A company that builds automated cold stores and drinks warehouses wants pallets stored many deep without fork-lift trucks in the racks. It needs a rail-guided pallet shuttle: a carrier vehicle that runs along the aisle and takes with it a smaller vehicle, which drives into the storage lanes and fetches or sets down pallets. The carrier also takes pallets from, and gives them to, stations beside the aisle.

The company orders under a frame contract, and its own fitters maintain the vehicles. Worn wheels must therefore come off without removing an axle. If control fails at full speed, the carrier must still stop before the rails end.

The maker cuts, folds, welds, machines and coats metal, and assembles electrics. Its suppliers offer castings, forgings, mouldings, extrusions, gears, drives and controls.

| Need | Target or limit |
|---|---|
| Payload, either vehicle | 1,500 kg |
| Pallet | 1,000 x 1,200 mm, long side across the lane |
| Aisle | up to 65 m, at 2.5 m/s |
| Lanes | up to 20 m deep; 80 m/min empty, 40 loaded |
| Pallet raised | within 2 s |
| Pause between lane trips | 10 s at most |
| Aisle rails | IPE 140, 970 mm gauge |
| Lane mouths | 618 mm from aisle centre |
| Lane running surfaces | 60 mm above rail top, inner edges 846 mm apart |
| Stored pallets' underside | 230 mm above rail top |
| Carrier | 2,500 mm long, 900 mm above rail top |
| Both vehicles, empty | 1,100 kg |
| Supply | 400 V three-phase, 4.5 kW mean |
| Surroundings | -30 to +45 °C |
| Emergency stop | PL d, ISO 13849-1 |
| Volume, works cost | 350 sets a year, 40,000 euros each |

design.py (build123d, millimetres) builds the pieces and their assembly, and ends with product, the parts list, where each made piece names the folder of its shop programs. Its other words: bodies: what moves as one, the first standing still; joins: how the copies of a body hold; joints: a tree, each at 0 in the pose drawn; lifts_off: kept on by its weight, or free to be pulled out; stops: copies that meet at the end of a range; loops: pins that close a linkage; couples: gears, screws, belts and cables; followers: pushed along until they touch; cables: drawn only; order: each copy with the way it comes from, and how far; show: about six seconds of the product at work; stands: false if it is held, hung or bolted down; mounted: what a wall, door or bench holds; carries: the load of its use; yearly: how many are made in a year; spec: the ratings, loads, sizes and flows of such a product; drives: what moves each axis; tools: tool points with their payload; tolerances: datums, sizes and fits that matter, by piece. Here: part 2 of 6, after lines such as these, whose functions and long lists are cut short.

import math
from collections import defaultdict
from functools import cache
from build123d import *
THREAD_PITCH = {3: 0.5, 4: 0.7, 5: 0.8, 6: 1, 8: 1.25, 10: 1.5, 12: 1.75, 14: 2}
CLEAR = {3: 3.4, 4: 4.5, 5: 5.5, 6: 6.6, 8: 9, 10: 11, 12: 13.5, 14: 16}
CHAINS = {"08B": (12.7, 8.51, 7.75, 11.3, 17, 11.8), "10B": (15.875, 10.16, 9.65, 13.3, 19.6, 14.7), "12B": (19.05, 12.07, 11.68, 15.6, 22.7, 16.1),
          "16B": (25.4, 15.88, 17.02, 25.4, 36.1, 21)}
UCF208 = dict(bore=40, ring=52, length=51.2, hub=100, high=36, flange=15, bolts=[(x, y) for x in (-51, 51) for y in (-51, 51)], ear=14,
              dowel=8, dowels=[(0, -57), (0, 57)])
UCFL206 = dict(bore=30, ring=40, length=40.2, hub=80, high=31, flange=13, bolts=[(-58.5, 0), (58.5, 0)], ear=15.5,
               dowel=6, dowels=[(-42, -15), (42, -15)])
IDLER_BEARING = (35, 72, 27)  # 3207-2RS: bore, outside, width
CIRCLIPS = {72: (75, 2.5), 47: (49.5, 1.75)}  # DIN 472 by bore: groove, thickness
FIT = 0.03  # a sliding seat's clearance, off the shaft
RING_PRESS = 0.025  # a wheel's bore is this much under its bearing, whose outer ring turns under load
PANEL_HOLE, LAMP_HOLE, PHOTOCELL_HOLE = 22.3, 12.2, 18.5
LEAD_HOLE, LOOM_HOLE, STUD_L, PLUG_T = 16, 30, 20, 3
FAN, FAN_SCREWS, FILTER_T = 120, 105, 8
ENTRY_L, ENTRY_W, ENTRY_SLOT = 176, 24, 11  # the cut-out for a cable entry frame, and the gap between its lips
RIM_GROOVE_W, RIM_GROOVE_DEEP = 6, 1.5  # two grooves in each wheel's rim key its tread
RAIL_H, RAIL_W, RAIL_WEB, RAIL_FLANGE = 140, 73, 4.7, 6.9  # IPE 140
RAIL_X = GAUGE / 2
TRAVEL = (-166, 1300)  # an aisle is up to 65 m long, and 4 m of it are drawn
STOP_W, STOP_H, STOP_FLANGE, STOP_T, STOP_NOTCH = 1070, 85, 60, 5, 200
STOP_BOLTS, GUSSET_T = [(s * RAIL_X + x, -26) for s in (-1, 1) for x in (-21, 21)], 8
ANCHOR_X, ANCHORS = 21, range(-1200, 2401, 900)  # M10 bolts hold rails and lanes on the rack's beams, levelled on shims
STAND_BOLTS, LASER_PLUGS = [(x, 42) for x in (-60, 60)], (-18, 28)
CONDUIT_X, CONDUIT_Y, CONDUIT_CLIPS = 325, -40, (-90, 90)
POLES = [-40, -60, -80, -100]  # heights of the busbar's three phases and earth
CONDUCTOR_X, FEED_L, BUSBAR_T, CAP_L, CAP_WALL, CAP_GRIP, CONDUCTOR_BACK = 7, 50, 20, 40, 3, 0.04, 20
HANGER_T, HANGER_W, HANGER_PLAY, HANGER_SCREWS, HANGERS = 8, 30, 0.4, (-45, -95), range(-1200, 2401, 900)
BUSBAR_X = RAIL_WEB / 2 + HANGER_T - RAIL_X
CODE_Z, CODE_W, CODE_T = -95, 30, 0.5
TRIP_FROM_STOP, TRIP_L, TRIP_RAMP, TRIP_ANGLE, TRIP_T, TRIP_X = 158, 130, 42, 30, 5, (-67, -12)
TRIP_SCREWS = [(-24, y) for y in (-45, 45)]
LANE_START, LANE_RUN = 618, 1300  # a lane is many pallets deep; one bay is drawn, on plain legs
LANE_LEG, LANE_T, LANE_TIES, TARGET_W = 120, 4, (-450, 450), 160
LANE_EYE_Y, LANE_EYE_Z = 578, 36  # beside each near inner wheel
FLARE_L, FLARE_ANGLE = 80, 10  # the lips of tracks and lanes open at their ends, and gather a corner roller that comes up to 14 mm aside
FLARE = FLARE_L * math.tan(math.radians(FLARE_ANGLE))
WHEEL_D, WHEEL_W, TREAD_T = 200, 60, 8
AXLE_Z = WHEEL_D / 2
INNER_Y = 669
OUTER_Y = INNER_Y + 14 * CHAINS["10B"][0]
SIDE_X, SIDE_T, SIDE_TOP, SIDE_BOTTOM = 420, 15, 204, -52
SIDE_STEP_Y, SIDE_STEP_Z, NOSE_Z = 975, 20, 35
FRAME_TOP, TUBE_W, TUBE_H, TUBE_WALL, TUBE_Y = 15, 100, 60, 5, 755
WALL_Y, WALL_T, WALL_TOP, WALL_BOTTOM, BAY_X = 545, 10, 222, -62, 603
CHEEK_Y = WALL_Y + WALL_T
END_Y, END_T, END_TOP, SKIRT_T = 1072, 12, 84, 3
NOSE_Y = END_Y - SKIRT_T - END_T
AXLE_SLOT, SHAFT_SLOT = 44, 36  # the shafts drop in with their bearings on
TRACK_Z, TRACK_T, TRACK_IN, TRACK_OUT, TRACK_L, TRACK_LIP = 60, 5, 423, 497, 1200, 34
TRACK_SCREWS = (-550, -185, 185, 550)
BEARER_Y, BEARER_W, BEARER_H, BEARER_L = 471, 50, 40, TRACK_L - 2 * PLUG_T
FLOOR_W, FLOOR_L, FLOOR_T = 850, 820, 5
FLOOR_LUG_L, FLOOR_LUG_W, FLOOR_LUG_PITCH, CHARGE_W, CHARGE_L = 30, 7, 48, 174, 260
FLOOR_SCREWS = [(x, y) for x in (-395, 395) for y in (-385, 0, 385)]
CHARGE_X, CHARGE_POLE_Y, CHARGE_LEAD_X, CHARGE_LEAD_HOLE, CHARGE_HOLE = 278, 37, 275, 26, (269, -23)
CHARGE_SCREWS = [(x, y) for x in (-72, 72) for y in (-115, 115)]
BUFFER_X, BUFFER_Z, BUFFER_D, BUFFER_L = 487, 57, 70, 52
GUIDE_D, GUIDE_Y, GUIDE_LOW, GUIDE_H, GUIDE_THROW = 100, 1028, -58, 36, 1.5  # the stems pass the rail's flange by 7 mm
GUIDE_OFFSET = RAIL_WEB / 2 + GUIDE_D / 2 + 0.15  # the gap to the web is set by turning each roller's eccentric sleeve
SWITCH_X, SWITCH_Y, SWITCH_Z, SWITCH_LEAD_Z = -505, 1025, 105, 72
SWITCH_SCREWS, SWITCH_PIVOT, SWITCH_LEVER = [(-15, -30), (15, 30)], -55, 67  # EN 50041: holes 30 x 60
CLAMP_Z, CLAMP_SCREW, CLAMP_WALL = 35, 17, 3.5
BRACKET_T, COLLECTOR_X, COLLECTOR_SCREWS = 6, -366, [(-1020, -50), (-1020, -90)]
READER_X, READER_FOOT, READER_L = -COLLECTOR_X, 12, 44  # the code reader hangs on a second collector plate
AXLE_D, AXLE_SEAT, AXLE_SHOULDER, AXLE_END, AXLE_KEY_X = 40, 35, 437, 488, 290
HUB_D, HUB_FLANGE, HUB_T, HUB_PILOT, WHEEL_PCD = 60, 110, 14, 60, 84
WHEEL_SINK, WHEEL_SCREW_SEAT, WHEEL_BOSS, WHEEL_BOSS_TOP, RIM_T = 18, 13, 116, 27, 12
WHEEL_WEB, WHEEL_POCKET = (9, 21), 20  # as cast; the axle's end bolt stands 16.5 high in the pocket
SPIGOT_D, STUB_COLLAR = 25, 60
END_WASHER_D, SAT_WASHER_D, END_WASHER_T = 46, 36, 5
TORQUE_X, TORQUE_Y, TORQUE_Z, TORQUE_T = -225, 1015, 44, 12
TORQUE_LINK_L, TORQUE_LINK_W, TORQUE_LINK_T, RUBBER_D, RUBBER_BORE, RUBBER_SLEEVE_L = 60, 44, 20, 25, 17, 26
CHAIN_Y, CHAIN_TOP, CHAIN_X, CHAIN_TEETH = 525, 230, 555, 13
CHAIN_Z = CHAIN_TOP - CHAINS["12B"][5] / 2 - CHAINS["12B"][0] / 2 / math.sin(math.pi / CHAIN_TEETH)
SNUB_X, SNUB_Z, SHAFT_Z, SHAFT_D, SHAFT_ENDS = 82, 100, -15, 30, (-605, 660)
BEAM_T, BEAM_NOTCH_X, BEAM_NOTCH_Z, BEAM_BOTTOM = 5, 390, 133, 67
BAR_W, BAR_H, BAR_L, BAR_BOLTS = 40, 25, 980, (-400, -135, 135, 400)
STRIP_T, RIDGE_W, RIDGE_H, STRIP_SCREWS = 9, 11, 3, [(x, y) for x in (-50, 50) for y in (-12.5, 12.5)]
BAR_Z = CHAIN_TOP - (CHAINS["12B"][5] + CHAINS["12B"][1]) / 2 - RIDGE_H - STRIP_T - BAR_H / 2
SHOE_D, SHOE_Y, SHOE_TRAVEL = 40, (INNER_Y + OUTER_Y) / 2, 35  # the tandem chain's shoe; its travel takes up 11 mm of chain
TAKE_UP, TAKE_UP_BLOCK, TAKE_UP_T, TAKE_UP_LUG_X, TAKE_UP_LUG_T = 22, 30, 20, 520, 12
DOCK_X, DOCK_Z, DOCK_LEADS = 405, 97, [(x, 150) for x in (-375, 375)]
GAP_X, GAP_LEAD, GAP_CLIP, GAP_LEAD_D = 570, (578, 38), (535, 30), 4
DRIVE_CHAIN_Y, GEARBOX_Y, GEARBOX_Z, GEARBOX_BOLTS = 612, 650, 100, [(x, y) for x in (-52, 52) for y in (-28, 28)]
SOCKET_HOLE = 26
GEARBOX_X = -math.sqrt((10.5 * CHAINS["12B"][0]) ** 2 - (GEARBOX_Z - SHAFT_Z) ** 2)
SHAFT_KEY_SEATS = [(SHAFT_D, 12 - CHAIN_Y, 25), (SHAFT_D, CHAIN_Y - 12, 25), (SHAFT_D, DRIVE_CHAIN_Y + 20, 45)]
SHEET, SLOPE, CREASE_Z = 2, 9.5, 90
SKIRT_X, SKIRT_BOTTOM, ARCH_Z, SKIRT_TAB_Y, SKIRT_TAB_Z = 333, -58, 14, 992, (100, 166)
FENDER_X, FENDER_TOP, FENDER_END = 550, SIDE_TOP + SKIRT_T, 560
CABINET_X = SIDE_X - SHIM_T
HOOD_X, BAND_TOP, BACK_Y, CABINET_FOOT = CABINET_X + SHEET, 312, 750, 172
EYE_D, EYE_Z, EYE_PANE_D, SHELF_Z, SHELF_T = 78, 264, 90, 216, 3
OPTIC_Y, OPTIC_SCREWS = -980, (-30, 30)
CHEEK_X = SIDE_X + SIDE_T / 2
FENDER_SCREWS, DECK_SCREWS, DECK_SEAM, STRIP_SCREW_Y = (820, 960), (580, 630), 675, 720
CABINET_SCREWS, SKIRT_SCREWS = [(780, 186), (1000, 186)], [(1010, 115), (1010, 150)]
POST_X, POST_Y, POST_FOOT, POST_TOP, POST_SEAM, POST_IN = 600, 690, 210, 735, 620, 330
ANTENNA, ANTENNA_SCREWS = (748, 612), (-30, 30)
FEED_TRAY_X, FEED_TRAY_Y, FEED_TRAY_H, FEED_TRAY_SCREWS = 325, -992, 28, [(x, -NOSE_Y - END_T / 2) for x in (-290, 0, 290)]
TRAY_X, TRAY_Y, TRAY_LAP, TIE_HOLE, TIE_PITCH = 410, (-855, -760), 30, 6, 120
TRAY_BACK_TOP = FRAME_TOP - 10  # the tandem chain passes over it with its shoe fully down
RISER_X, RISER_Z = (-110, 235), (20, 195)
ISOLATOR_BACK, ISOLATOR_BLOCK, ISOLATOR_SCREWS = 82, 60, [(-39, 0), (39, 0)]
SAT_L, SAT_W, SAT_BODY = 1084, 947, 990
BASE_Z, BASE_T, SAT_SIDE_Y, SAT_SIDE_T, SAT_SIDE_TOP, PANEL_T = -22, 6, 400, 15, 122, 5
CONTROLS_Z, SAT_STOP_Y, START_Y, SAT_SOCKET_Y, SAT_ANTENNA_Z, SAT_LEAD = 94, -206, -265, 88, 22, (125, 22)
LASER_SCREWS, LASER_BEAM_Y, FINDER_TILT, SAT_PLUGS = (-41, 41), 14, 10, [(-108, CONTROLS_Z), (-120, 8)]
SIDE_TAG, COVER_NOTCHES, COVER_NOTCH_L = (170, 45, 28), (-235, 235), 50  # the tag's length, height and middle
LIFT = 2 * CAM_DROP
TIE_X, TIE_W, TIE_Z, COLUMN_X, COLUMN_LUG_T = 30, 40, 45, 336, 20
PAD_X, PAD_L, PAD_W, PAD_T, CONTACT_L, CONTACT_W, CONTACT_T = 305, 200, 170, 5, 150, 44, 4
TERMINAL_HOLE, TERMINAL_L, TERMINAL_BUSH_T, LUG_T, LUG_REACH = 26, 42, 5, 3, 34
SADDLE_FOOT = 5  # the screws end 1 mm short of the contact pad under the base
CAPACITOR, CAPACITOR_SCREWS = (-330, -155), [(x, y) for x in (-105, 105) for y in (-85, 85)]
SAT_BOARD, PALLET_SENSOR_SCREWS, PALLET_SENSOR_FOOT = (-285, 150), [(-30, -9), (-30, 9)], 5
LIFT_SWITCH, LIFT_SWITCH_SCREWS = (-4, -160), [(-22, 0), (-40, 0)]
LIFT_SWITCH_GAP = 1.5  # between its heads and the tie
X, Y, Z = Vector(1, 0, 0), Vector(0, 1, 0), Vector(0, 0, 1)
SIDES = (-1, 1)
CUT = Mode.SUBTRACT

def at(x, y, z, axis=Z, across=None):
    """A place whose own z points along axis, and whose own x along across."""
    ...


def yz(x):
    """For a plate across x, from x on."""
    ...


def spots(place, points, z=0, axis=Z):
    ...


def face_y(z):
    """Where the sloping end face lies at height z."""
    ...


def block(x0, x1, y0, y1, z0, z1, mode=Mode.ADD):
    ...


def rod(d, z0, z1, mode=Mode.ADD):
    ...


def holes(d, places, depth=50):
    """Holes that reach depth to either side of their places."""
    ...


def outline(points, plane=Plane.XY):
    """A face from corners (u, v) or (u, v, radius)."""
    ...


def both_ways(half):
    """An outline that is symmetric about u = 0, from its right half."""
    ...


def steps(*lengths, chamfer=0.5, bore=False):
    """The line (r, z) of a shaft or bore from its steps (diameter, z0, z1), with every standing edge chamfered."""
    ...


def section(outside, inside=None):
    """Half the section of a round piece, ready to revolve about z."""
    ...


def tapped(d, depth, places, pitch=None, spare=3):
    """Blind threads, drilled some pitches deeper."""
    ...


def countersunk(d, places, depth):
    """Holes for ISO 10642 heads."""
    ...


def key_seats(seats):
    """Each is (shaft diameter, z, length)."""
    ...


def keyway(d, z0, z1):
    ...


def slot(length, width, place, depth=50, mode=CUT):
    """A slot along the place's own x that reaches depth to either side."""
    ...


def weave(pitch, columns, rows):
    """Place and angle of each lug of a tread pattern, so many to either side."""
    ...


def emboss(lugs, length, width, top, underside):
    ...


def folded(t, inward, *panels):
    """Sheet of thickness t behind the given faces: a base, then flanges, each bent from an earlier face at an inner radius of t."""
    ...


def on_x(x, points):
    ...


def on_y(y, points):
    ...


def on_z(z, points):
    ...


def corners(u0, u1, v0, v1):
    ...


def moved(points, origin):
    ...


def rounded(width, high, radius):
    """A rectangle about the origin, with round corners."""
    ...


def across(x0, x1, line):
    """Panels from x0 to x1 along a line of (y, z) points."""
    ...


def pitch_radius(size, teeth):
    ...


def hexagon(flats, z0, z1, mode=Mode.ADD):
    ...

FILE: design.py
@cache
def make_rescue_socket():
    """A square housing with its cap on, held shut by a locking lever."""
    with BuildPart() as socket:
        extrude(rounded(42, 42, 4), 4)
        extrude(rounded(28, 28, 3), 20)
        extrude(rounded(32, 32, 4).moved(Pos(0, 0, 17)), 9)
        for s in SIDES:
            block(-3, 24, s * 16, s * 18, 10, 22)
        block(21, 24, -18, 18, 10, 22)
        rod(22, -16, 0)
    return socket.part


@cache
def make_mushroom_head():
    with BuildPart() as head:
        rod(40, 20, 39)
        fillet(head.edges().group_by(Axis.Z)[-1], 9)
        rod(18, 11, 20)
    return head.part


@cache
def make_contact_block(side=30, deep=42):
    with BuildPart() as contacts:
        block(-side / 2, side / 2, -side / 2, side / 2, 0, deep)
        fillet(contacts.edges().filter_by(Axis.Z), 3)
        block(-0.5, 0.5, -side, side, 20, deep, CUT)
        rod(22, 0, 16, CUT)
    return contacts.part


@cache
def make_isolator_plate():
    with BuildPart() as plate:
        extrude(rounded(92, 92, 6), 10)
        rod(22, -16, 0)
        rod(14, -16, 0, CUT)
    return plate.part


@cache
def make_isolator_block():
    """It stays in the cabinet. Its shaft couples into the handle, which lets the door go only when it is off."""
    with BuildPart() as switch:
        extrude(rounded(ISOLATOR_BLOCK, ISOLATOR_BLOCK, 3), ISOLATOR_BLOCK)
        extrude(rounded(94, 24, 3), 4)
        block(-3, 3, -3, 3, 0, ISOLATOR_BACK - 4)
        holes(CLEAR[5], ISOLATOR_SCREWS, 4)
    return switch.part


@cache
def make_isolator_knob():
    with BuildPart() as knob:
        revolve(section([(41, 10), (39, 26), (36, 28)]), Axis.Z)
        slot(76, 18, Pos(0, 0, 36) * Rot(0, 0, 65), 12, Mode.ADD)
        fillet(knob.edges().group_by(Axis.Z)[-1], 3)
    return knob.part


@cache
def make_lamp():
    with BuildPart() as lamp:
        rod(17, 0, 6)
        fillet(lamp.edges().group_by(Axis.Z)[-1], 4)
        rod(12, -24, 0)
    return lamp.part


@cache
def make_photocell(nose=15):
    """An M18 barrel that looks along +z; its collar bears at z = 0."""
    with BuildPart() as cell:
        rod(18, -28, nose)
        rod(25, -5, 0)
        rod(14, nose - 1, nose, CUT)
    return cell.part


@cache
def make_blanking_plug(hole, sheet, head, high):
    """Four barbed fingers snap behind sheet that lies under z = 0."""
    with BuildPart() as plug:
        rod(head, 0, high)
        fillet(plug.edges().group_by(Axis.Z)[-1], high / 2)
        stem, barb, tip = hole / 2 - 0.1, hole / 2 + 0.5, -sheet - 8
        revolve(section([(stem - 0.5, tip), (barb, -sheet - 0.5), (barb, -sheet), (stem, -sheet), (stem, 0)], [(stem - 1.2, tip), (stem - 1.2, 0)]),
                Axis.Z)
        with PolarLocations(stem, 4):
            block(-3, 3, -1, 1, tip, 0, CUT)
    return plug.part


@cache
def make_grommet(hole, sheet):
    """It lines a hole in sheet that lies under z = 0."""
    with BuildPart() as grommet:
        rod(hole, -sheet, 0)
        rod(hole + 4, 0, 2)
        rod(hole + 1.5, -sheet - 1.5, -sheet)
        holes(hole - 5, [(0, 0)])
    return grommet.part


@cache
def make_tube_plug(width, high, through=False):
    """A plug for a hollow section; if it is open right through, it guards cables from the cut edge."""
    bore = rounded(width - 2 * TUBE_WALL - 4, high - 2 * TUBE_WALL - 4, 3)
    with BuildPart() as plug:
        extrude(rounded(width, high, 2 * TUBE_WALL), PLUG_T)
        extrude(rounded(width - 2 * TUBE_WALL, high - 2 * TUBE_WALL, TUBE_WALL), -12)
        extrude(bore, -12, both=through, mode=CUT)
    return plug.part


@cache
def make_cable_clamp(d):
    """It grips a cable of d that runs along y."""
    half = d / 2 + CLAMP_WALL
    with BuildPart() as clamp:
        block(-half, half, -7, 7, 0, 2 * half)
        fillet(clamp.edges().filter_by(Axis.Y).group_by(Axis.Z)[-1], half - 2)
        block(0, CLAMP_SCREW + 7, -7, 7, 0, 4)
        holes(d, [at(0, 0, half, Y)])
        holes(CLEAR[5], [(CLAMP_SCREW, 0)])
    return clamp.part


@cache
def make_cable_entry():
    """A split frame in sheet that lies under z = 0. Its rubber lips seal and grip a row of cables, which come out with their plugs on."""
    with BuildPart() as frame:
        extrude(rounded(ENTRY_L + 12, ENTRY_W + 12, 6), 6)
        extrude(rounded(ENTRY_L, ENTRY_W, 3), -SHEET)
        extrude(rounded(ENTRY_L + 1.5, ENTRY_W + 1.5, 3.5).moved(Pos(0, 0, -SHEET)), -1.5)
        slot(ENTRY_L - 6, ENTRY_SLOT, Pos())
    return frame.part


def saddle_screws(span):
    return [(s * (span / 2 + 10), 0) for s in SIDES]


@cache
def make_saddle(span):
    """It holds a flat loom down on the plate under it."""
    with BuildPart() as saddle:
        half = [(span / 2, 0), (span / 2 + 17, 0), (span / 2 + 17, SADDLE_FOOT), (span / 2 + 3, SADDLE_FOOT), (span / 2 + 3, 15, 3)]
        extrude(outline(both_ways(half), Plane.XZ), 7, both=True)
        block(-span / 2, span / 2, -8, 8, 0, 12, CUT)
        holes(CLEAR[5], saddle_screws(span))
    return saddle.part


@cache
def make_terminal_stud():
    with BuildPart() as stud:
        revolve(section(steps((8, -TERMINAL_L, 0))), Axis.Z)
    return stud.part


@cache
def make_terminal_bush():
    """It keeps stud, nuts and lug off the steel base, which lies under z = 0."""
    with BuildPart() as bush:
        rod(TERMINAL_HOLE + 8, 0, TERMINAL_BUSH_T)
        rod(TERMINAL_HOLE - 0.4, 1 - BASE_T, 0)
        holes(8.4, [(0, 0)])
    return bush.part


@cache
def make_cable_lug():
    """Tube lug 16 mm2 for M8; its barrel points along +x."""
    with BuildPart() as lug:
        slot(26, 16, Pos(5, 0, LUG_T / 2), LUG_T / 2, Mode.ADD)
        with Locations(at(0, 0, 5, X)):
            rod(10, 14, LUG_REACH)
        holes(8.4, [(0, 0)])
    return lug.part


@cache
def make_earth_stud():
    """A weld stud on z = 0, with the ring lug between two toothed washers and two nuts."""
    with BuildPart() as stud:
        rod(6, 0, STUD_L)
        rod(14, 0, 2)
        hexagon(10, 2, 7)
        rod(11, 7, 10)
        rod(13, 8, 9)
        hexagon(10, 10, 15)
    return stud.part


@cache
def make_reflector():
    with BuildPart() as reflector:
        extrude(rounded(94, 40, 3), 3)
    return reflector.part


@cache
def make_fan():
    with BuildPart() as fan:
        extrude(rounded(FAN, FAN, 7), 25)
        holes(FAN - 5, [(0, 0)])
        rod(42, 1, 24)
        with PolarLocations(0, 4, 45):
            block(0, FAN / 2, -2, 2, 21, 24)
        with PolarLocations(0, 7):
            with Locations(Pos(36, 0, 10) * Rot(30, 0, 0)):
                Box(36, 24, 1.5)
        holes(4, fan_screws())
    return fan.part


@cache
def make_fan_filter():
    """The frame; its mat lies on the bars and is left out"""
    with BuildPart() as frame:
        extrude(rounded(FAN, FAN, 7), FILTER_T)
        holes(FAN - 5, [(0, 0)])
        with GridLocations(22, 0, 4, 1):
            block(-1, 1, -FAN / 2, FAN / 2, FILTER_T - 2, FILTER_T)
        holes(CLEAR[4], fan_screws())
    return frame.part


def fan_screws():
    return corners(*[s * FAN_SCREWS / 2 for s in (-1, 1, -1, 1)])


def make_unit(width, high, deep, screws, foot=4):
    """A cased unit with cooling ribs, on a foot plate with its screw holes."""
    with BuildPart() as unit:
        block(-width / 2, width / 2, -high / 2, high / 2, 0, deep)
        chamfer(unit.edges().group_by(Axis.Z)[-1], 3)
        reach = [max(size / 2, *(abs(p[k]) + 9 for p in screws)) for k, size in enumerate((width, high))]
        block(-reach[0], reach[0], -reach[1], reach[1], 0, foot)
        with GridLocations(0.16 * width, 0, 5, 1):
            block(-0.04 * width, 0.04 * width, -0.35 * high, 0.1 * high, deep - 3, deep, CUT)
        block(-0.3 * width, 0.3 * width, 0.2 * high, 0.38 * high, deep - 1, deep, CUT)
        holes(CLEAR[5], screws, foot)
    return unit.part


@cache
def make_capacitor():
    """Eighteen cells of 720 F in series, between a foot and a terminal plate."""
    with BuildPart() as module:
        block(-114, 114, -100, 100, 0, 4)
        block(-95, 95, -100, 100, 0, 10)
        with Locations(*[(x * 45 - 67.5, y * 39) for x in range(4) for y in range(-2, 3) if x < 3 or y not in (-2, 2)]):
            rod(35, 10, 108)
        block(-95, 95, -100, 100, 108, 118)
        with Locations((70, 80), (30, 80)):
            rod(16, 118, 124)
        holes(CLEAR[5], CAPACITOR_SCREWS, 4)
    return module.part


@cache
def make_din_rail(length):
    """Top-hat rail 35 x 7.5, EN 60715, along x."""
    with BuildPart() as rail:
        extrude(outline(both_ways([(13.5, 0), (13.5, 6.5), (17.5, 6.5), (17.5, 7.5), (12.5, 7.5), (12.5, 1)]), Plane.YZ), length / 2, both=True)
        holes(CLEAR[5], rail_screws(length))
    return rail.part


def rail_screws(length):
    return [(s * (length / 2 - 15), 0) for s in SIDES]


@cache
def make_din_module(width, high, deep):
    """It hooks behind the flanges of a 35 mm rail along x."""
    with BuildPart() as module:
        extrude(outline(both_ways([(high / 2, 4), (high / 2, 0.7 * deep), (0.28 * high, 0.7 * deep), (0.28 * high, deep)]), Plane.YZ),
                width / 2, both=True)
        block(-width, width, -16, 16, 0, 7.5, CUT)
        block(-width, width, -17.5, 17.5, 6.5, 7.5, CUT)
        with Locations((0, 0, 0.7 * deep)):
            with GridLocations(width / (width // 18 + 1), 0.78 * high, width // 18 + 1, 2):
                Cylinder(3, 8, mode=CUT)  # terminal screws
    return module.part


@cache
def make_display():
    with BuildPart() as display:
        extrude(rounded(84, 112, 3), 3)
        block(-34, 34, -46, 46, 2.5, 3, CUT)
        block(-36, 36, -50, 50, -24, 0)
    return display.part


@cache
def make_antenna():
    with BuildPart() as antenna:
        block(-50, 50, -38, 38, 0, 32)
        fillet(antenna.edges().filter_by(Axis.Z), 8)
        fillet(antenna.edges().group_by(Axis.Z)[-1], 5)
        with Locations(at(50, 0, 14, X)):
            rod(14, 0, 20)
        with Locations(*[(x, 0) for x in ANTENNA_SCREWS]):
            rod(5, 0, 12, CUT)
    return antenna.part


@cache
def make_optical_unit():
    with BuildPart() as unit:
        block(-45, 45, -32, 32, 0, 84)
        chamfer(unit.edges().group_by(Axis.Z)[-1], 3)
        with Locations(at(0, -32, EYE_Z - SHELF_Z, -Y)):
            rod(62, 0, 14)
            rod(54, 10, 14, CUT)
        with Locations(*[(x, 0) for x in OPTIC_SCREWS]):
            rod(5, 0, 12, CUT)
    return unit.part


@cache
def make_limit_switch():
    with BuildPart() as switch:
        block(-21, 21, -40, 40, 0, 38)
        fillet(switch.edges().filter_by(Axis.Z), 4)
        block(-15, 15, SWITCH_PIVOT - 13, -40, 4, 34)
        with Locations((0, SWITCH_PIVOT)):
            rod(8.1, 14, 34, CUT)
            rod(11.2, 14, 17.2, CUT)
        holes(CLEAR[5], SWITCH_SCREWS)
        with Locations(*SWITCH_SCREWS):
            rod(9.5, 34, 38, CUT)
    return switch.part


@cache
def make_switch_lever():
    with BuildPart() as lever:
        rod(11, 14.1, 17.1)
        rod(8, 17, 35)
        rod(16, 34.1, 44)
        block(-5, 5, -SWITCH_LEVER, 0, 39, 44)
        with Locations((0, -SWITCH_LEVER)):
            rod(18, 32, 44)
    return lever.part


@cache
def make_end_laser():
    """Its own beam is level, and finds the target at the lane's end. Beside it is the seat of the pallet finder."""
    with BuildPart() as laser:
        extrude(rounded(102, 52, 3), 3)
        block(-30, 30, -17, 17, -40, 0)
        holes(CLEAR[5], [(x, 0) for x in LASER_SCREWS], 3)
        holes(18, [(-LASER_BEAM_Y, 0, 3)], 1)
        holes(18, [FINDER])
    return laser.part


FINDER = Pos(LASER_BEAM_Y, 3, 0) * Rot(-FINDER_TILT, 0, 0)


@cache
def make_pallet_finder():
    """It looks ahead and upward, and sees a stored pallet's middle block from 0.98 m: twice the way that the satellite needs to stop."""
    with BuildPart() as cell:
        rod(18, -40, 1)
        rod(14, 0, 1, CUT)
    return cell.part


@cache
def make_code_reader():
    """It stands on its plate at x = 0, and looks along +x at the code tape."""
    with BuildPart() as reader:
        block(0, READER_FOOT, -20, 20, CODE_Z - 20, POLES[0] + 4)
        block(0, READER_L, -40, 40, CODE_Z - 20, CODE_Z + 20)
        block(READER_L - 1, READER_L, -30, 30, CODE_Z - 12, CODE_Z + 12, CUT)
        for _, z in COLLECTOR_SCREWS:
            holes(8, [at(0, 0, z, X)], 11)
    return reader.part


@cache
def make_side_tag():
    with BuildPart() as tag:
        extrude(rounded(*SIDE_TAG[:2], 3), 1)
    return tag.part


@cache
def make_pallet_sensor():
    with BuildPart() as sensor:
        block(-38, -14, -17, 17, 0, PALLET_SENSOR_FOOT)
        block(-17, -14, -12, 12, 0, 135)
        block(-14, 14, -8, 8, 100, 140)
        holes(CLEAR[5], PALLET_SENSOR_SCREWS, PALLET_SENSOR_FOOT)
    return sensor.part


@cache
def make_lift_switch():
    """Two inductive heads on one stand: they see the tie down and up."""
    with BuildPart() as switch:
        block(-48, 0, -10, 10, 0, 4)
        block(-4, 0, -10, 10, 0, 148)
        for z in (70, 95 + LIFT):
            with Locations(at(0, 0, z, X)):
                rod(12, -14, TIE_X - TIE_W / 2 - LIFT_SWITCH_GAP - LIFT_SWITCH[0])
        holes(CLEAR[5], LIFT_SWITCH_SCREWS, 4)
    return switch.part


@cache
def make_charging_block():
    with BuildPart() as base:
        block(-CHARGE_W / 2, CHARGE_W / 2, -CHARGE_L / 2, CHARGE_L / 2, 0, 5)
        countersunk(5, [(x, y, 5) for x, y in CHARGE_SCREWS], 5)
        with Locations(*[(CHARGE_LEAD_X - CHARGE_X, s * CHARGE_POLE_Y) for s in SIDES]):
            rod(16, -14, 0)
    return base.part


@cache
def make_charging_brushes():
    top = TRACK_Z + BASE_Z - PAD_T - CONTACT_T - FRAME_TOP - FLOOR_T
    with BuildPart() as brushes:
        with Locations(*[(PAD_X - CHARGE_X + x, s * CHARGE_POLE_Y) for x in (-27, 27) for s in SIDES]):
            add(Solid.extrude(outline(both_ways([(24, 5), (14, top)]), Plane.XZ.offset(-14)), (0, -28, 0)))
    return brushes.part


@cache
def make_collector():
    """Four sprung arms on one base at x = 0; they trail along +y and press toward -x."""
    reach = COLLECTOR_X - BUSBAR_X - BUSBAR_T - 2
    with BuildPart() as collector:
        block(-18, 0, -20, 20, POLES[-1] - 12, POLES[0] + 12)
        for z in POLES:
            extrude(outline([(-10, -8), (-10, 14), (10 - reach, 130), (10 - reach, 190), (-reach, 190), (-reach, 60), (8 - reach, 60),
                             (8 - reach, 106)], Plane.XY.offset(z - 5)), 10)
        for _, z in COLLECTOR_SCREWS:
            holes(8, [at(0, 0, z, X)], 12)
    return collector.part


@cache
def make_collector_shoes():
    reach = COLLECTOR_X - BUSBAR_X - BUSBAR_T - 2
    with BuildPart() as shoes:
        with Locations(*[(0, y, z) for y in (90, 160) for z in POLES]):
            block(-reach - 12, -reach, -27, 27, -2.5, 2.5)
    return shoes.part


# ---------------------------------------------------------------- the aisle and the lanes, which the vehicle runs on
BUFFER_TIP = END_Y + BUFFER_L
STOPS_Y = (TRAVEL[0] - BUFFER_TIP, TRAVEL[1] + BUFFER_TIP)
TRIPS_Y = (STOPS_Y[0] + TRIP_FROM_STOP, STOPS_Y[1] - TRIP_FROM_STOP)
RAIL_ENDS = (STOPS_Y[0] - 130, STOPS_Y[1] + 90)


@cache
def make_aisle_rail():
    half = [(RAIL_W / 2, 0), (RAIL_W / 2, -RAIL_FLANGE), (RAIL_WEB / 2, -RAIL_FLANGE, 7), (RAIL_WEB / 2, RAIL_FLANGE - RAIL_H, 7),
            (RAIL_W / 2, RAIL_FLANGE - RAIL_H), (RAIL_W / 2, -RAIL_H)]
    with BuildPart() as rail:
        extrude(outline(both_ways(half), Plane.XZ.offset(-RAIL_ENDS[0])), RAIL_ENDS[1] - RAIL_ENDS[0], dir=Y)
        holes(CLEAR[10], rail_holes(), RAIL_FLANGE + 5)
        holes(CLEAR[10], [(s * ANCHOR_X, y, -RAIL_H) for s in SIDES for y in ANCHORS], RAIL_FLANGE + 5)
        countersunk(5, [(u, y + v) for y in TRIPS_Y for u, v in TRIP_SCREWS], RAIL_FLANGE)
        holes(CLEAR[5], spots(yz(0), [(y, z) for y in HANGERS for z in HANGER_SCREWS]), RAIL_WEB)
    return rail.part


def rail_holes():
    return [(x - RAIL_X, end - s * y) for s, end in zip(SIDES, STOPS_Y) for x, y in STOP_BOLTS if x > 0]


BUSBAR_Z = (POLES[-1] - 12, POLES[0] + 12)


@cache
def make_busbar():
    with BuildPart() as housing:
        block(0, BUSBAR_T, *RAIL_ENDS, *BUSBAR_Z)
        for z in POLES:
            block(CONDUCTOR_X - 3, CONDUCTOR_X + 3, *RAIL_ENDS, z - 6, z + 6, CUT)
            block(CONDUCTOR_X, BUSBAR_T, *RAIL_ENDS, z - 3.5, z + 3.5, CUT)
    return housing.part


@cache
def make_conductors():
    """They end short of the housing, which shrinks 11 mm more than they do at -30 C."""
    with BuildPart() as bars:
        for z in POLES:
            block(CONDUCTOR_X - 3, CONDUCTOR_X + 3, RAIL_ENDS[0] + CONDUCTOR_BACK, RAIL_ENDS[1], z - 6, z + 6)
    return bars.part


@cache
def make_busbar_cap():
    """It shuts the near end of the housing, and covers the conductors' ends"""
    with BuildPart() as cap:
        block(-CAP_WALL, BUSBAR_T + CAP_WALL, RAIL_ENDS[0] - CAP_WALL, RAIL_ENDS[0] + CAP_L, BUSBAR_Z[0] - CAP_WALL, BUSBAR_Z[1] + CAP_WALL)
        block(CAP_GRIP, BUSBAR_T - CAP_GRIP, *RAIL_ENDS, *BUSBAR_Z, CUT)
    return cap.part


@cache
def make_hanger(play):
    """A clip between the web and the housing. The one beside the feed box grips; the housing slides in the others as it grows."""
    low, high = BUSBAR_Z
    with BuildPart() as hanger:
        block(-HANGER_T, BUSBAR_T + 4, -HANGER_W / 2, HANGER_W / 2, low - 4, high + 4)
        block(0, BUSBAR_T + play, -HANGER_W, HANGER_W, low, high + play, CUT)
        block(0, 2 * BUSBAR_T, -HANGER_W, HANGER_W, low + 3, high - 3, CUT)
        holes(5, [at(-HANGER_T, 0, z, X) for z in HANGER_SCREWS], HANGER_T)
    return hanger.part


@cache
def make_code_tape():
    with BuildPart() as tape:
        block(-CODE_T, 0, *STOPS_Y, CODE_Z - CODE_W / 2, CODE_Z + CODE_W / 2)
    return tape.part


@cache
def make_feed_box():
    """It covers the conductors' far end; its gland grips the supply cable"""
    end, (low, high) = RAIL_ENDS[1], BUSBAR_Z
    with BuildPart() as box:
        block(CONDUCTOR_X - 13, CONDUCTOR_X + 13, end, end + FEED_L, low, high)
        block(CONDUCTOR_X - 10, CONDUCTOR_X + 10, end, end + FEED_L - 3, low + 3, high - 3, CUT)
        with Locations(at(CONDUCTOR_X, end + FEED_L, POLES[1], Y)):
            rod(22, 0, 24)
            rod(11, -3, 24, CUT)
    return box.part


@cache
def make_lane():
    """One bay of a rack lane along +x: two Z rails on cross beams, flared at the mouth, with stop plates and a laser target at the end.

    Two ties butt on the aisle rail's foot and set the gap to the mother. An arm to each side takes the lane's reflector
    """
    end, web, lip, mouth = SAT_L / 2 + LANE_RUN, TRACK_OUT + 2, TRACK_Z - 30, LANE_START + FLARE_L
    rail = [(TRACK_IN, lip), (TRACK_IN, TRACK_Z), (web, TRACK_Z), (web, CHAIN_TOP), (web + 60, CHAIN_TOP), (web + 60, CHAIN_TOP - LANE_T),
            (web + LANE_T, CHAIN_TOP - LANE_T), (web + LANE_T, TRACK_Z - LANE_T), (TRACK_IN + LANE_T, TRACK_Z - LANE_T), (TRACK_IN + LANE_T, lip)]
    legs, foot = (LANE_START + LANE_LEG, end - LANE_LEG), Plane.XY.offset(lip)
    with BuildPart() as lane:
        for s in SIDES:
            extrude(outline([(s * y, z) for y, z in rail], Plane.YZ.offset(LANE_START)), end + 5 - LANE_START, dir=X)
            slant = [(LANE_START, s * (TRACK_IN + FLARE)), (mouth, s * TRACK_IN)]
            extrude(outline([*slant, (LANE_START, s * TRACK_IN)], foot), TRACK_Z - lip, dir=Z, mode=CUT)
            extrude(outline([*slant, *((x, y + s * LANE_T) for x, y in reversed(slant))], foot), TRACK_Z - lip, dir=Z)
            block(end, end + 5, s * (TRACK_IN - 20), s * web, TRACK_Z - LANE_T, TRACK_Z + 90)
            for x in legs:
                block(x, x + 5, s * (TRACK_IN + LANE_T), s * web, -RAIL_H, TRACK_Z - LANE_T)
            block(legs[0], legs[0] + 5, s * web, s * (LANE_EYE_Y + 20), LANE_EYE_Z - 47, LANE_EYE_Z - 22)
            block(legs[0], legs[0] + 5, s * (LANE_EYE_Y - 20), s * (LANE_EYE_Y + 20), LANE_EYE_Z - 47, LANE_EYE_Z + 47)
        for x in legs:
            block(x, x + 5, -web, web, -RAIL_H, 50 - RAIL_H)
            block(x, x + 50, -web, web, -RAIL_H, 5 - RAIL_H)
            holes(CLEAR[10], [(x + 28, y, -RAIL_H) for y in LANE_TIES], 6)
        for y in LANE_TIES:
            block(RAIL_X + RAIL_W / 2, legs[0], y - 20, y + 20, -RAIL_H, 5 - RAIL_H)
        block(end + 5, end + 10, -web, web, TRACK_Z + 30, TRACK_Z + 70)
        block(end + 5, end + 10, -TARGET_W / 2, TARGET_W / 2, TRACK_Z + 30, TRACK_Z + CONTROLS_Z + 45)
    return lane.part


@cache
def make_laser_stand():
    """It bolts to the end stop's web, whose outer face is y = 0."""
    with BuildPart() as stand:
        block(-90, 90, -STOP_T - 10, -STOP_T, 12, 190)
        block(-90, 90, -195, -STOP_T, 170, 190)
        block(-90, 90, -195, -187, 135, 190)
        block(-45, 45, -150, -60, 190, 222)
        with Locations((-68, -165), (68, -165)):
            rod(26, 190, 206)
        holes(8, [at(x, -STOP_T, z, Y) for x, z in STAND_BOLTS], 12)
    return stand.part


@cache
def make_aisle_laser():
    with BuildPart() as laser:
        block(-52, 52, -160, -55, 222, 295)
        fillet(laser.edges().filter_by(Axis.Y), 4)
        for x in LASER_PLUGS:
            with Locations(at(x, -160, 245, -Y)):
                rod(16, 0, 26)
        holes(56, [at(0, -55, EYE_Z - 4, Y)], 2)
    return laser.part


@cache
def make_conduit():
    with BuildPart() as conduit:
        with Locations(at(0, -12, 50, X)):
            rod(25, -200, 200)
            for x in CONDUIT_CLIPS:
                rod(32, x - 7, x + 7)
            for s in SIDES:
                rod(31, s * 176, s * 200)
        for x in CONDUIT_CLIPS:
            block(x - 7, x + 7, -18, -6, 0, 38)
            block(x - 7, x + 7, -18, 18, 0, 4)
        holes(21, [at(0, -12, 50, X)], 200)
        holes(CLEAR[5], [(x, 11) for x in CONDUIT_CLIPS], 4)
    return conduit.part


@cache
def make_end_stop():
    with BuildPart() as stop:
        folded(STOP_T, -Y, *across(-STOP_W / 2, STOP_W / 2, [(0, 0), (0, STOP_H), (-STOP_FLANGE, STOP_H)]),
               *across(-STOP_W / 2, STOP_W / 2, [(0, 0), (-STOP_FLANGE, 0)]))
        for z0, z1 in ((0, 2 * STOP_T + 3), (STOP_H - 2 * STOP_T - 3, STOP_H)):
            block(-STOP_NOTCH / 2, STOP_NOTCH / 2, -STOP_FLANGE, 0, z0, z1, CUT)
        holes(CLEAR[10], STOP_BOLTS, 2 * STOP_T)
        holes(CLEAR[8], [at(x, 0, z, Y) for x, z in STAND_BOLTS], 2 * STOP_T)
        holes(CLEAR[5], [(CONDUIT_X + x, CONDUIT_Y + 11) for x in CONDUIT_CLIPS], 2 * STOP_T)
    return stop.part


@cache
def make_stop_gusset():
    """It stands in the channel behind a buffer, and carries the blow down to the bolts"""
    clip, web, low, high = 2 * STOP_T, -STOP_T, STOP_T, STOP_H - STOP_T
    with BuildPart() as gusset:
        extrude(outline([(web, low + clip), (web, high - clip), (web - clip, high), (web - 2 * clip, high), (5 - STOP_FLANGE, low + clip),
                         (5 - STOP_FLANGE, low), (web - clip, low)]), GUSSET_T)
    return gusset.part


@cache
def make_trip_cam():
    crest, foot, drop = TRIP_L / 2, TRIP_L / 2 + TRIP_RAMP, -TRIP_RAMP * math.tan(math.radians(TRIP_ANGLE))
    near, top, far = across(*TRIP_X, [(-foot, drop), (-crest, 0), (crest, 0), (foot, drop)])
    with BuildPart() as cam:
        folded(TRIP_T, -Z, top, near, far)
        holes(5, TRIP_SCREWS)
    return cam.part


# ---------------------------------------------------------------- mother: welded chassis
SHOE_Z = AXLE_Z - pitch_radius("10B", 20) + CHAINS["10B"][5] / 2 + SHOE_D / 2 + 0.7

@cache
def make_side_plate():
    """Flat in x (along the aisle) and y (up)."""
    half = [(TUBE_Y, SIDE_BOTTOM), (TUBE_Y, SIDE_STEP_Z, 20), (SIDE_STEP_Y, SIDE_STEP_Z), (SIDE_STEP_Y, NOSE_Z), (NOSE_Y, NOSE_Z), (NOSE_Y, END_TOP),
            (NOSE_Y - 19, SIDE_TOP), (CHEEK_Y, SIDE_TOP), (CHEEK_Y, FRAME_TOP)]
    with BuildPart() as plate:
        extrude(outline(both_ways(half)), SIDE_T)
        for y in (INNER_Y, OUTER_Y):
            slot(2 * SIDE_TOP, AXLE_SLOT, Pos(-y, AXLE_Z + SIDE_TOP - AXLE_SLOT / 2) * Rot(0, 0, 90))
            holes(CLEAR[14], [(u - y, AXLE_Z + v) for u, v in UCF208["bolts"]])
            holes(UCF208["dowel"], [(v - y, AXLE_Z + u) for u, v in UCF208["dowels"]])
            holes(SPIGOT_D, [(y, AXLE_Z)])
        slot(SHOE_TRAVEL + CLEAR[12], CLEAR[12], Pos(-SHOE_Y, SHOE_Z - SHOE_TRAVEL / 2) * Rot(0, 0, 90))
        holes(PHOTOCELL_HOLE, [(-LANE_EYE_Y, LANE_EYE_Z)])
        holes(6, [(s * y, z) for s in SIDES for y, z in SKIRT_SCREWS])
        holes(CLEAR[6], [(s * y, z) for s in SIDES for y, z in CABINET_SCREWS])
        holes(LEAD_HOLE, [(s * SWITCH_Y, SWITCH_LEAD_Z) for s in SIDES])
        holes(LEAD_HOLE, [GAP_LEAD])
        tapped(6, 15, [at(s * y, SIDE_TOP, SIDE_T / 2, Y) for s in SIDES for y in (*FENDER_SCREWS, *DECK_SCREWS, STRIP_SCREW_Y)])
    return plate.part


def tube(width, high, wall, length):
    """Hollow section along z."""
    extrude(rounded(width, high, 2 * wall), length / 2, both=True)
    extrude(rounded(width - 2 * wall, high - 2 * wall, wall), length / 2, both=True, mode=CUT)


@cache
def make_long_tube():
    """It is also the cable duct under the floor."""
    with BuildPart() as part:
        tube(TUBE_W, TUBE_H, TUBE_WALL, 2 * TUBE_Y)
        holes(5, [at(x - SIDE_X + TUBE_W / 2, TUBE_H / 2, y, Y) for x, y in FLOOR_SCREWS if x > 0], 2 * TUBE_WALL)
        # room for the screws' tips
        holes(8, [at(CHARGE_X + x - SIDE_X + TUBE_W / 2, TUBE_H / 2, y, Y) for x, y in CHARGE_SCREWS if x > 0], 2 * TUBE_WALL)
    return part.part


@cache
def make_track_bearer():
    with BuildPart() as part:
        tube(BEARER_W, BEARER_H, TUBE_WALL, BEARER_L)
        holes(5, [at(0, BEARER_H / 2, x, Y) for x in TRACK_SCREWS], 2 * TUBE_WALL)
    return part.part


def idler_holes(d):
    """The seats of the chain's idlers and bar; the idler at +x slides to take up slack."""
    holes(d, [(-CHAIN_X, CHAIN_Z), (-SNUB_X, SNUB_Z), (SNUB_X, SNUB_Z), *((x, BAR_Z) for x in BAR_BOLTS)])
    slot(TAKE_UP + CLEAR[10], CLEAR[10], Pos(CHAIN_X, CHAIN_Z))


@cache
def make_bay_wall():
    tongue = SIDE_X - TUBE_W - 1
    with BuildPart() as wall:
        extrude(outline(both_ways([(tongue, WALL_BOTTOM, 10), (tongue, FRAME_TOP), (BAY_X, FRAME_TOP), (BAY_X, WALL_TOP, 40)])), WALL_T)
        idler_holes(10)
        slot(200, SHAFT_SLOT, Pos(0, SHAFT_Z - 100 + SHAFT_SLOT / 2) * Rot(0, 0, 90))
        holes(14, [(u, SHAFT_Z) for u, _ in UCFL206["bolts"]])
        holes(PHOTOCELL_HOLE, [(s * x, DOCK_Z) for s in SIDES for x in (DOCK_X, GAP_X)])
        holes(5, [(s * GAP_CLIP[0], GAP_CLIP[1] + CLAMP_SCREW) for s in SIDES])
        holes(LOOM_HOLE, [CHARGE_HOLE])
        holes(SOCKET_HOLE, moved(GEARBOX_BOLTS, (GEARBOX_X, GEARBOX_Z)))  # the conveyor gearbox is bolted on through these
    return wall.part


@cache
def make_bearing_pad():
    """It doubles the wall, so that the bearing's bolts have a full thread."""
    with BuildPart() as pad:
        extrude(rounded(160, UCFL206["hub"], 10), BRACKET_T)
        slot(200, SHAFT_SLOT, Pos(0, SHAFT_SLOT / 2 - 100) * Rot(0, 0, 90))
        holes(14, UCFL206["bolts"])
    return pad.part


@cache
def make_end_plate():
    with BuildPart() as plate:
        extrude(outline(both_ways([(SKIRT_X - 20, SKIRT_BOTTOM + 15, 10), (SKIRT_X - 20, FRAME_TOP, 10), (FENDER_X - 4, FRAME_TOP),
                                   (FENDER_X - 4, END_TOP)])), END_T)
        holes(12, [(s * BUFFER_X, BUFFER_Z) for s in SIDES])
        tapped(5, 11, [at(x, END_TOP, END_T / 2, Y) for x, _ in FEED_TRAY_SCREWS])
    return plate.part


@cache
def make_roller_block():
    with BuildPart() as plate:
        extrude(outline([(u, v, 8) for u, v in corners(-72, 72, GUIDE_Y - NOSE_Y, NOSE_Y - GUIDE_Y)]), NOSE_Z - FRAME_TOP)
        holes(12, [(s * GUIDE_OFFSET, GUIDE_THROW) for s in SIDES])
    return plate.part


@cache
def make_switch_plate():
    """Flat about the switch's middle, with +x toward the end of the vehicle."""
    front = NOSE_Y - SWITCH_Y
    with BuildPart() as plate:
        extrude(outline([(-24, -65, 5), (front, -65), (front, END_TOP - SWITCH_Z), (front - 11, 45, 5), (-24, 45, 5)]), BRACKET_T)
        holes(5, [(s * u, v) for u, v in SWITCH_SCREWS for s in SIDES])
        holes(12, [(0, SWITCH_LEAD_Z - SWITCH_Z)])
    return plate.part


@cache
def make_collector_plate():
    with BuildPart() as plate:
        extrude(outline([(-NOSE_Y, POLES[-1] - 12, 10), (-995, POLES[-1] - 12, 10), (-995, 60, 10), (-NOSE_Y, 60)]), BRACKET_T)
        holes(CLEAR[8], COLLECTOR_SCREWS)
        holes(5, [(COLLECTOR_SCREWS[0][0] - CLAMP_SCREW, CLAMP_Z)])
    return plate.part


@cache
def make_torque_lug():
    with BuildPart() as lug:
        extrude(outline([(TORQUE_Y - NOSE_Y, -25), (22, -25, 20), (22, 25, 20), (TORQUE_Y - NOSE_Y, 25)]), TORQUE_T)
        holes(12, [(0, 0)])
    return lug.part


@cache
def make_torque_link():
    with BuildPart() as link:
        slot(TORQUE_LINK_L + TORQUE_LINK_W, TORQUE_LINK_W, Pos(0, 0, TORQUE_LINK_T / 2), TORQUE_LINK_T / 2, Mode.ADD)
        holes(RUBBER_D, [(s * TORQUE_LINK_L / 2, 0) for s in SIDES])
    return link.part


@cache
def make_cable_tray():
    """Its two ears are welded under the long tubes, and its back is open to their mouths."""
    (front, back), low, mouth = TRAY_Y, FRAME_TOP - TUBE_H - SHEET, SIDE_X - TUBE_W
    with BuildPart() as tray:
        folded(SHEET, Z, on_z(low, both_ways([(TRAY_X, front), (TRAY_X, TRAY_LAP - TUBE_Y), (mouth + 4, TRAY_LAP - TUBE_Y), (mouth + 4, back)])),
               on_y(front, corners(-TRAY_X, TRAY_X, low, FRAME_TOP)), on_y(back, corners(4 - mouth, mouth - 4, low, TRAY_BACK_TOP)))
        holes(TIE_HOLE, [(k * TIE_PITCH, y, low) for k in range(-3, 4) for y in (front + 18, back - 18)], 5)
    return tray.part


@cache
def make_cable_guard():
    """It stands on the cable tray, and keeps the cables that come down from the cabinet off the outer axle and the tandem chain."""
    front = TRAY_Y[0] - SHEET
    with BuildPart() as guard:
        folded(SHEET, Y, on_y(front, corners(*RISER_X, FRAME_TOP - TRAY_LAP, RISER_Z[1])),
               *[on_x(x, corners(front, TRAY_Y[1], *RISER_Z)) for x in RISER_X])
    return guard.part


@cache
def make_feed_tray():
    """The skirt is its front wall. It goes on when the gearmotor is in."""
    with BuildPart() as tray:
        folded(SHEET, Z, on_z(END_TOP, corners(-FEED_TRAY_X, FEED_TRAY_X, 1 - NOSE_Y - END_T, FEED_TRAY_Y)),
               on_y(FEED_TRAY_Y, corners(-FEED_TRAY_X, FEED_TRAY_X, END_TOP, END_TOP + FEED_TRAY_H)))
        holes(CLEAR[5], [(x, y, END_TOP) for x, y in FEED_TRAY_SCREWS], 5)
        holes(TIE_HOLE, [(k * TIE_PITCH, y, END_TOP) for k in range(-2, 3) for y in (10 - NOSE_Y, FEED_TRAY_Y - 14)], 5)
    return tray.part


@cache
def make_gearbox_plate():
    with BuildPart() as plate:
        extrude(outline(corners(-SIDE_X, SIDE_X, FRAME_TOP, 180)), WALL_T)
        slot(200, 40, Pos(GEARBOX_X, GEARBOX_Z + 80) * Rot(0, 0, 90))
        for u, v in GEARBOX_BOLTS:
            slot(CLEAR[10] + 8, CLEAR[10], Pos(GEARBOX_X + u, GEARBOX_Z + v))
        slot(220, 90, Pos(150, GEARBOX_Z))
        holes(LOOM_HOLE, DOCK_LEADS)
    return plate.part


@cache
def make_tension_lug():
    with BuildPart() as lug:
        block(-TAKE_UP_T / 2, 15, -TAKE_UP_LUG_T / 2, TAKE_UP_LUG_T / 2, -TAKE_UP_BLOCK / 2, TAKE_UP_BLOCK / 2)
        holes(8, [at(0, 0, 0, Y)])
    return lug.part


@cache
def make_tension_block():
    with BuildPart() as part:
        Box(TAKE_UP_BLOCK, TAKE_UP_T, TAKE_UP_BLOCK)
        holes(10, [at(0, 0, 0, Y)])
    return part.part


# ---------------------------------------------------------------- mother: wheels and axles; a wheel's z points outward from its middle
DRIVE_AXLE = steps((AXLE_SEAT - FIT, -AXLE_END, -AXLE_SHOULDER), (AXLE_D, -AXLE_SHOULDER, AXLE_SHOULDER), (AXLE_SEAT - FIT, AXLE_SHOULDER, AXLE_END))
HUB_KEY_X = (AXLE_SHOULDER + AXLE_END) / 2
AXLE_KEY_SEATS = [(d, s * z, length) for s in SIDES for d, z, length in ((AXLE_D, AXLE_KEY_X, 50), (AXLE_SEAT, HUB_KEY_X, 32))]
HUB_END = AXLE_END - RAIL_X + 1
WHEEL_HUB = (steps((HUB_D, AXLE_SHOULDER - RAIL_X, -HUB_T), (HUB_FLANGE, -HUB_T, 0), (HUB_PILOT - FIT, 0, HUB_END)),
             steps((AXLE_SEAT, AXLE_SHOULDER - RAIL_X, HUB_END), chamfer=1, bore=True))
WHEEL_SCREWS = [tuple(Vector(WHEEL_PCD / 2, 0).rotate(Axis.Z, 30 + 60 * k))[:2] for k in range(6)]
CORE_R, RIM_R, HALF_W = WHEEL_D / 2 - TREAD_T, WHEEL_D / 2 - TREAD_T - RIM_T, WHEEL_W / 2
SEAT_HALF = IDLER_BEARING[2] / 2
STUB_FACE = SIDE_X + SIDE_T - RAIL_X
STUB_AXLE = steps((SPIGOT_D - FIT, STUB_FACE - SIDE_T + 1, STUB_FACE), (STUB_COLLAR, STUB_FACE, -HALF_W), (45, -HALF_W, -SEAT_HALF),
                  (IDLER_BEARING[0], -SEAT_HALF, SEAT_HALF - 0.5))
STUB_THREAD = 24
# cast sections, from the axis out along the inner side and back along the outer one
DRIVE_CORE = [(0, WHEEL_POCKET), (25, WHEEL_POCKET, 3), (26, 6), (HUB_PILOT / 2, 6), (HUB_PILOT / 2, 1), (HUB_PILOT / 2 + 1, 0), (61, 0),
              (62, WHEEL_WEB[0], 3), (RIM_R - 1.5, WHEEL_WEB[0], 4), (RIM_R, -HALF_W), (CORE_R, -HALF_W), (CORE_R, HALF_W), (RIM_R, HALF_W),
              (RIM_R - 0.5, WHEEL_WEB[1], 4), (WHEEL_BOSS / 2 + 1, WHEEL_WEB[1], 3), (WHEEL_BOSS / 2, WHEEL_BOSS_TOP), (0, WHEEL_BOSS_TOP)]
IDLER_HUB, IDLER_HUB_END, IDLER_LIP = 48, 22, 62
IDLER_BORE = steps((IDLER_BEARING[1] - RING_PRESS, -IDLER_HUB_END, SEAT_HALF), (IDLER_LIP, SEAT_HALF, IDLER_HUB_END), chamfer=1, bore=True)
IDLER_CORE = [(IDLER_HUB, -IDLER_HUB_END), (IDLER_HUB + 1, -7, 4), (RIM_R - 1.5, -7, 4), (RIM_R, -HALF_W), (CORE_R, -HALF_W),
              (CORE_R, HALF_W), (RIM_R, HALF_W), (RIM_R - 1.5, 7, 4), (IDLER_HUB + 1, 7, 4), (IDLER_HUB, IDLER_HUB_END)]


@cache
def make_drive_axle():
    with BuildPart() as axle:
        revolve(section(DRIVE_AXLE), Axis.Z)
        key_seats(AXLE_KEY_SEATS)
        tapped(12, STUB_THREAD, [at(0, 0, s * AXLE_END, Z * s) for s in SIDES])
    return axle.part


@cache
def make_wheel_hub():
    with BuildPart() as hub:
        revolve(section(*WHEEL_HUB), Axis.Z)
        keyway(AXLE_SEAT, -60, 60)
        holes(10, WHEEL_SCREWS)
    return hub.part


def rim_grooves(width):
    return [(s * width / 4 - RIM_GROOVE_W / 2, s * width / 4 + RIM_GROOVE_W / 2) for s in SIDES]


def rim_keys(d, width, mode):
    """The grooves in a rim of diameter d, or the ribs of the tread that fill them."""
    for z0, z1 in rim_grooves(width):
        revolve(outline(corners(d / 2 - RIM_GROOVE_DEEP, d / 2, z0, z1), Plane.XZ), Axis.Z, mode=mode)


@cache
def make_drive_wheel():
    with BuildPart() as wheel:
        revolve(outline(DRIVE_CORE, Plane.XZ), Axis.Z)
        rim_keys(2 * CORE_R, WHEEL_W, CUT)
        holes(CLEAR[10], WHEEL_SCREWS)
        with Locations(*WHEEL_SCREWS):
            rod(WHEEL_SINK, WHEEL_SCREW_SEAT, HALF_W, CUT)
    return wheel.part


def circlip_groove(bearing):
    """Diameter, start and end of the groove behind a wheel's bearing."""
    groove, thick = CIRCLIPS[bearing[1]]
    return groove, -bearing[2] / 2 - thick - 0.15, -bearing[2] / 2


@cache
def make_idler_wheel():
    with BuildPart() as wheel:
        revolve(outline([*IDLER_CORE, *reversed(IDLER_BORE)], Plane.XZ), Axis.Z)
        rod(*circlip_groove(IDLER_BEARING), CUT)
        rim_keys(2 * CORE_R, WHEEL_W, CUT)
    return wheel.part


@cache
def make_tread(d, width, thick):
    """Crowned from the middle, which is the mould's parting."""
    edge = d / 2 - width / 200
    with BuildPart() as tread:
        revolve(outline([(d / 2 - thick, -width / 2), (edge, -width / 2, 2), (d / 2, 0), (edge, width / 2, 2), (d / 2 - thick, width / 2)], Plane.XZ),
                Axis.Z)
        rim_keys(d - 2 * thick, width, Mode.ADD)
    return tread.part


def stub_axle(line, d, depth):
    revolve(section(line), Axis.Z)
    holes(d - THREAD_PITCH[d], [(0, 0)], 100)
    rod(d, line[0][1], line[0][1] + depth, CUT)
    rod(d, line[-1][1] - depth, line[-1][1], CUT)


@cache
def make_stub_axle():
    with BuildPart() as axle:
        stub_axle(STUB_AXLE, 12, STUB_THREAD)
    return axle.part


@cache
def make_end_washer(d, bolt):
    with BuildPart() as washer:
        rod(d, 0, END_WASHER_T)
        holes(CLEAR[bolt], [(0, 0)])
    return washer.part


# ---------------------------------------------------------------- mother: conveyor and bay
@cache
def make_conveyor_shaft():
    with BuildPart() as shaft:
        rod(SHAFT_D, *SHAFT_ENDS)
        key_seats(SHAFT_KEY_SEATS)
    return shaft.part


@cache
def make_chain_beam():
    with BuildPart() as beam:
        extrude(outline(both_ways([(BEAM_NOTCH_X, BEAM_BOTTOM, 6), (BEAM_NOTCH_X, BEAM_NOTCH_Z, 6), (BAY_X, BEAM_NOTCH_Z, 6),
                                   (BAY_X, WALL_TOP, 40)])), BEAM_T)
        idler_holes(CLEAR[10])
    return beam.part


@cache
def make_chain_bar():
    with BuildPart() as bar:
        Box(BAR_L, BAR_W, BAR_H)
        holes(CLEAR[10], [at(x, 0, 0, Y) for x in BAR_BOLTS])
        tapped(4, 9, [(x, y, BAR_H / 2) for x, y in STRIP_SCREWS])
    return bar.part


STRIP_SECTION = both_ways([(BAR_W / 2 - 1, 0), (BAR_W / 2 - 1, STRIP_T), (RIDGE_W / 2, STRIP_T), (RIDGE_W / 2, STRIP_T + RIDGE_H)])


@cache
def make_wear_strip():
    """The chain's rollers run on the ridge, and its plates hang 1 mm clear. Its ends are free, so that it can grow with the temperature."""
    with BuildPart() as strip:
        extrude(outline(STRIP_SECTION, Plane.YZ), BAR_L / 2, both=True)
        countersunk(4, [(x, y, STRIP_T) for x, y in STRIP_SCREWS], STRIP_T)
    return strip.part


@cache
def make_track():
    """The satellite's wheels run on the top, its corner rollers on the lip, whose ends are bent back as lead-ins."""
    lip, end, free = TRACK_L / 2 - FLARE_L, TRACK_L / 2, -2 * TRACK_T - 2
    with BuildPart() as track:
        folded(TRACK_T, -Z, on_z(0, both_ways([(lip + 6, TRACK_IN), (lip + 6, TRACK_IN + 2), (end, TRACK_IN + FLARE + 1), (end, TRACK_OUT)])),
               on_y(TRACK_IN, corners(-lip, lip, -TRACK_LIP, 0)),
               *[[(s * x, y, z) for x, y, z in ((lip, TRACK_IN, -TRACK_LIP), (end - 1, TRACK_IN + FLARE * (1 - 1 / FLARE_L), -TRACK_LIP),
                                                (end - 1, TRACK_IN + FLARE * (1 - 1 / FLARE_L), free), (lip, TRACK_IN, free))] for s in SIDES])
        countersunk(5, [(x, BEARER_Y) for x in TRACK_SCREWS], TRACK_T)
    return track.part


def floor_lugs():
    """The floor is chequered, except under the charging block."""
    return [(x, y, angle) for x, y, angle in weave(FLOOR_LUG_PITCH, 8, 8)
            if abs(x - CHARGE_X) > (CHARGE_W + FLOOR_LUG_L) / 2 or abs(y) > (CHARGE_L + FLOOR_LUG_L) / 2]


@cache
def make_floor_plate():
    with BuildPart() as floor:
        block(-FLOOR_W / 2, FLOOR_W / 2, -FLOOR_L / 2, FLOOR_L / 2, 0, FLOOR_T)
        emboss(floor_lugs(), FLOOR_LUG_L, FLOOR_LUG_W, FLOOR_T, 0)
        countersunk(5, [(x, y, FLOOR_T) for x, y in FLOOR_SCREWS], FLOOR_T)
        holes(5, [(CHARGE_X + x, y) for x, y in CHARGE_SCREWS])
        holes(CHARGE_LEAD_HOLE, [(CHARGE_LEAD_X, s * CHARGE_POLE_Y) for s in SIDES])
    return floor.part


# ---------------------------------------------------------------- mother: covers, all drawn as at the near end
def end_line(low, high):
    return [(face_y(z), z) for z in (low, CREASE_Z, high)]


@cache
def make_skirt():
    top, arch, (low, high) = FENDER_TOP - 0.5, ARCH_Z - SKIRT_BOTTOM, SKIRT_TAB_Z
    relief = SKIRT_T * math.cos(math.radians(SLOPE))
    edge = [(SIDE_X, CREASE_Z), (SIDE_X, low - relief), (CABINET_X, low - relief), (CABINET_X, high + relief), (SIDE_X, high + relief), (SIDE_X, top)]
    with BuildPart() as skirt:
        folded(SKIRT_T, Y, [(x, face_y(z), z) for x, z in both_ways(edge)], on_y(-END_Y, corners(-SIDE_X, SIDE_X, SKIRT_BOTTOM, CREASE_Z)),
               *[on_x(s * CABINET_X, [(face_y(low), low), (-SKIRT_TAB_Y, low), (-SKIRT_TAB_Y, high), (face_y(high), high)]) for s in SIDES])
        for s in SIDES:
            extrude(outline([(s * SKIRT_X, -100), (s * SKIRT_X, ARCH_Z, arch - 12), (s * FENDER_X, ARCH_Z), (s * FENDER_X, -100)],
                            Plane.XZ.offset(END_Y)), SKIRT_T, dir=Y, mode=CUT)
        holes(CLEAR[6], [at(s * CABINET_X, -y, z, X) for s in SIDES for y, z in SKIRT_SCREWS], 10)
    return skirt.part


@cache
def make_right_fender():
    inner, line = SIDE_X + 1, end_line(ARCH_Z, FENDER_TOP)
    top = [(inner, line[-1][0]), (FENDER_X, line[-1][0]), (FENDER_X, -POST_Y), (FENDER_X - 80, -POST_Y + 50), (FENDER_X - 80, -FENDER_END),
           (inner, -FENDER_END)]
    with BuildPart() as fender:
        folded(SKIRT_T, -Z, on_z(FENDER_TOP, top), *reversed(across(inner, FENDER_X, line)))
        holes(CLEAR[6], [(CHEEK_X, -y, FENDER_TOP) for y in (*FENDER_SCREWS, *DECK_SCREWS, STRIP_SCREW_Y)], 10)
        holes(CLEAR[12], [at(BUFFER_X, -END_Y, BUFFER_Z, Y)], 10)
    return fender.part


def other_hand(part):
    with BuildPart() as mirrored:
        add(mirror(part, Plane.YZ, mode=Mode.PRIVATE))
    return mirrored.part


@cache
def make_left_fender():
    return other_hand(make_right_fender())


def deck_sheet_metal(back, edge, screws):
    top = FENDER_TOP + SHEET
    folded(SHEET, -Z, on_z(top, corners(-SIDE_X - 22, SIDE_X + 22, back, edge)), on_y(edge, corners(8 - SIDE_X, SIDE_X - 8, top - 18, top)))
    holes(CLEAR[6], [(s * CHEEK_X, -y, top) for s in SIDES for y in screws], 5)


@cache
def make_deck_cover():
    """It ends short of the posts and their photocells, so that it lifts straight off the chain drives."""
    with BuildPart() as cover:
        deck_sheet_metal(-DECK_SEAM, -CHEEK_Y - 2, DECK_SCREWS)
    return cover.part


@cache
def make_deck_strip():
    """It stays under the posts."""
    with BuildPart() as strip:
        deck_sheet_metal(SHEET - BACK_Y, -DECK_SEAM - 1, [STRIP_SCREW_Y])
    return strip.part


def door_screws(heights):
    return [at(s * HOOD_X, face_y(z) + 18, z, X * s) for s in SIDES for z in heights]


def plate_screws(x0, x1, z0, z1):
    return corners(x0 + 25, x1 - 25, z0 + 25, z1 - 12)
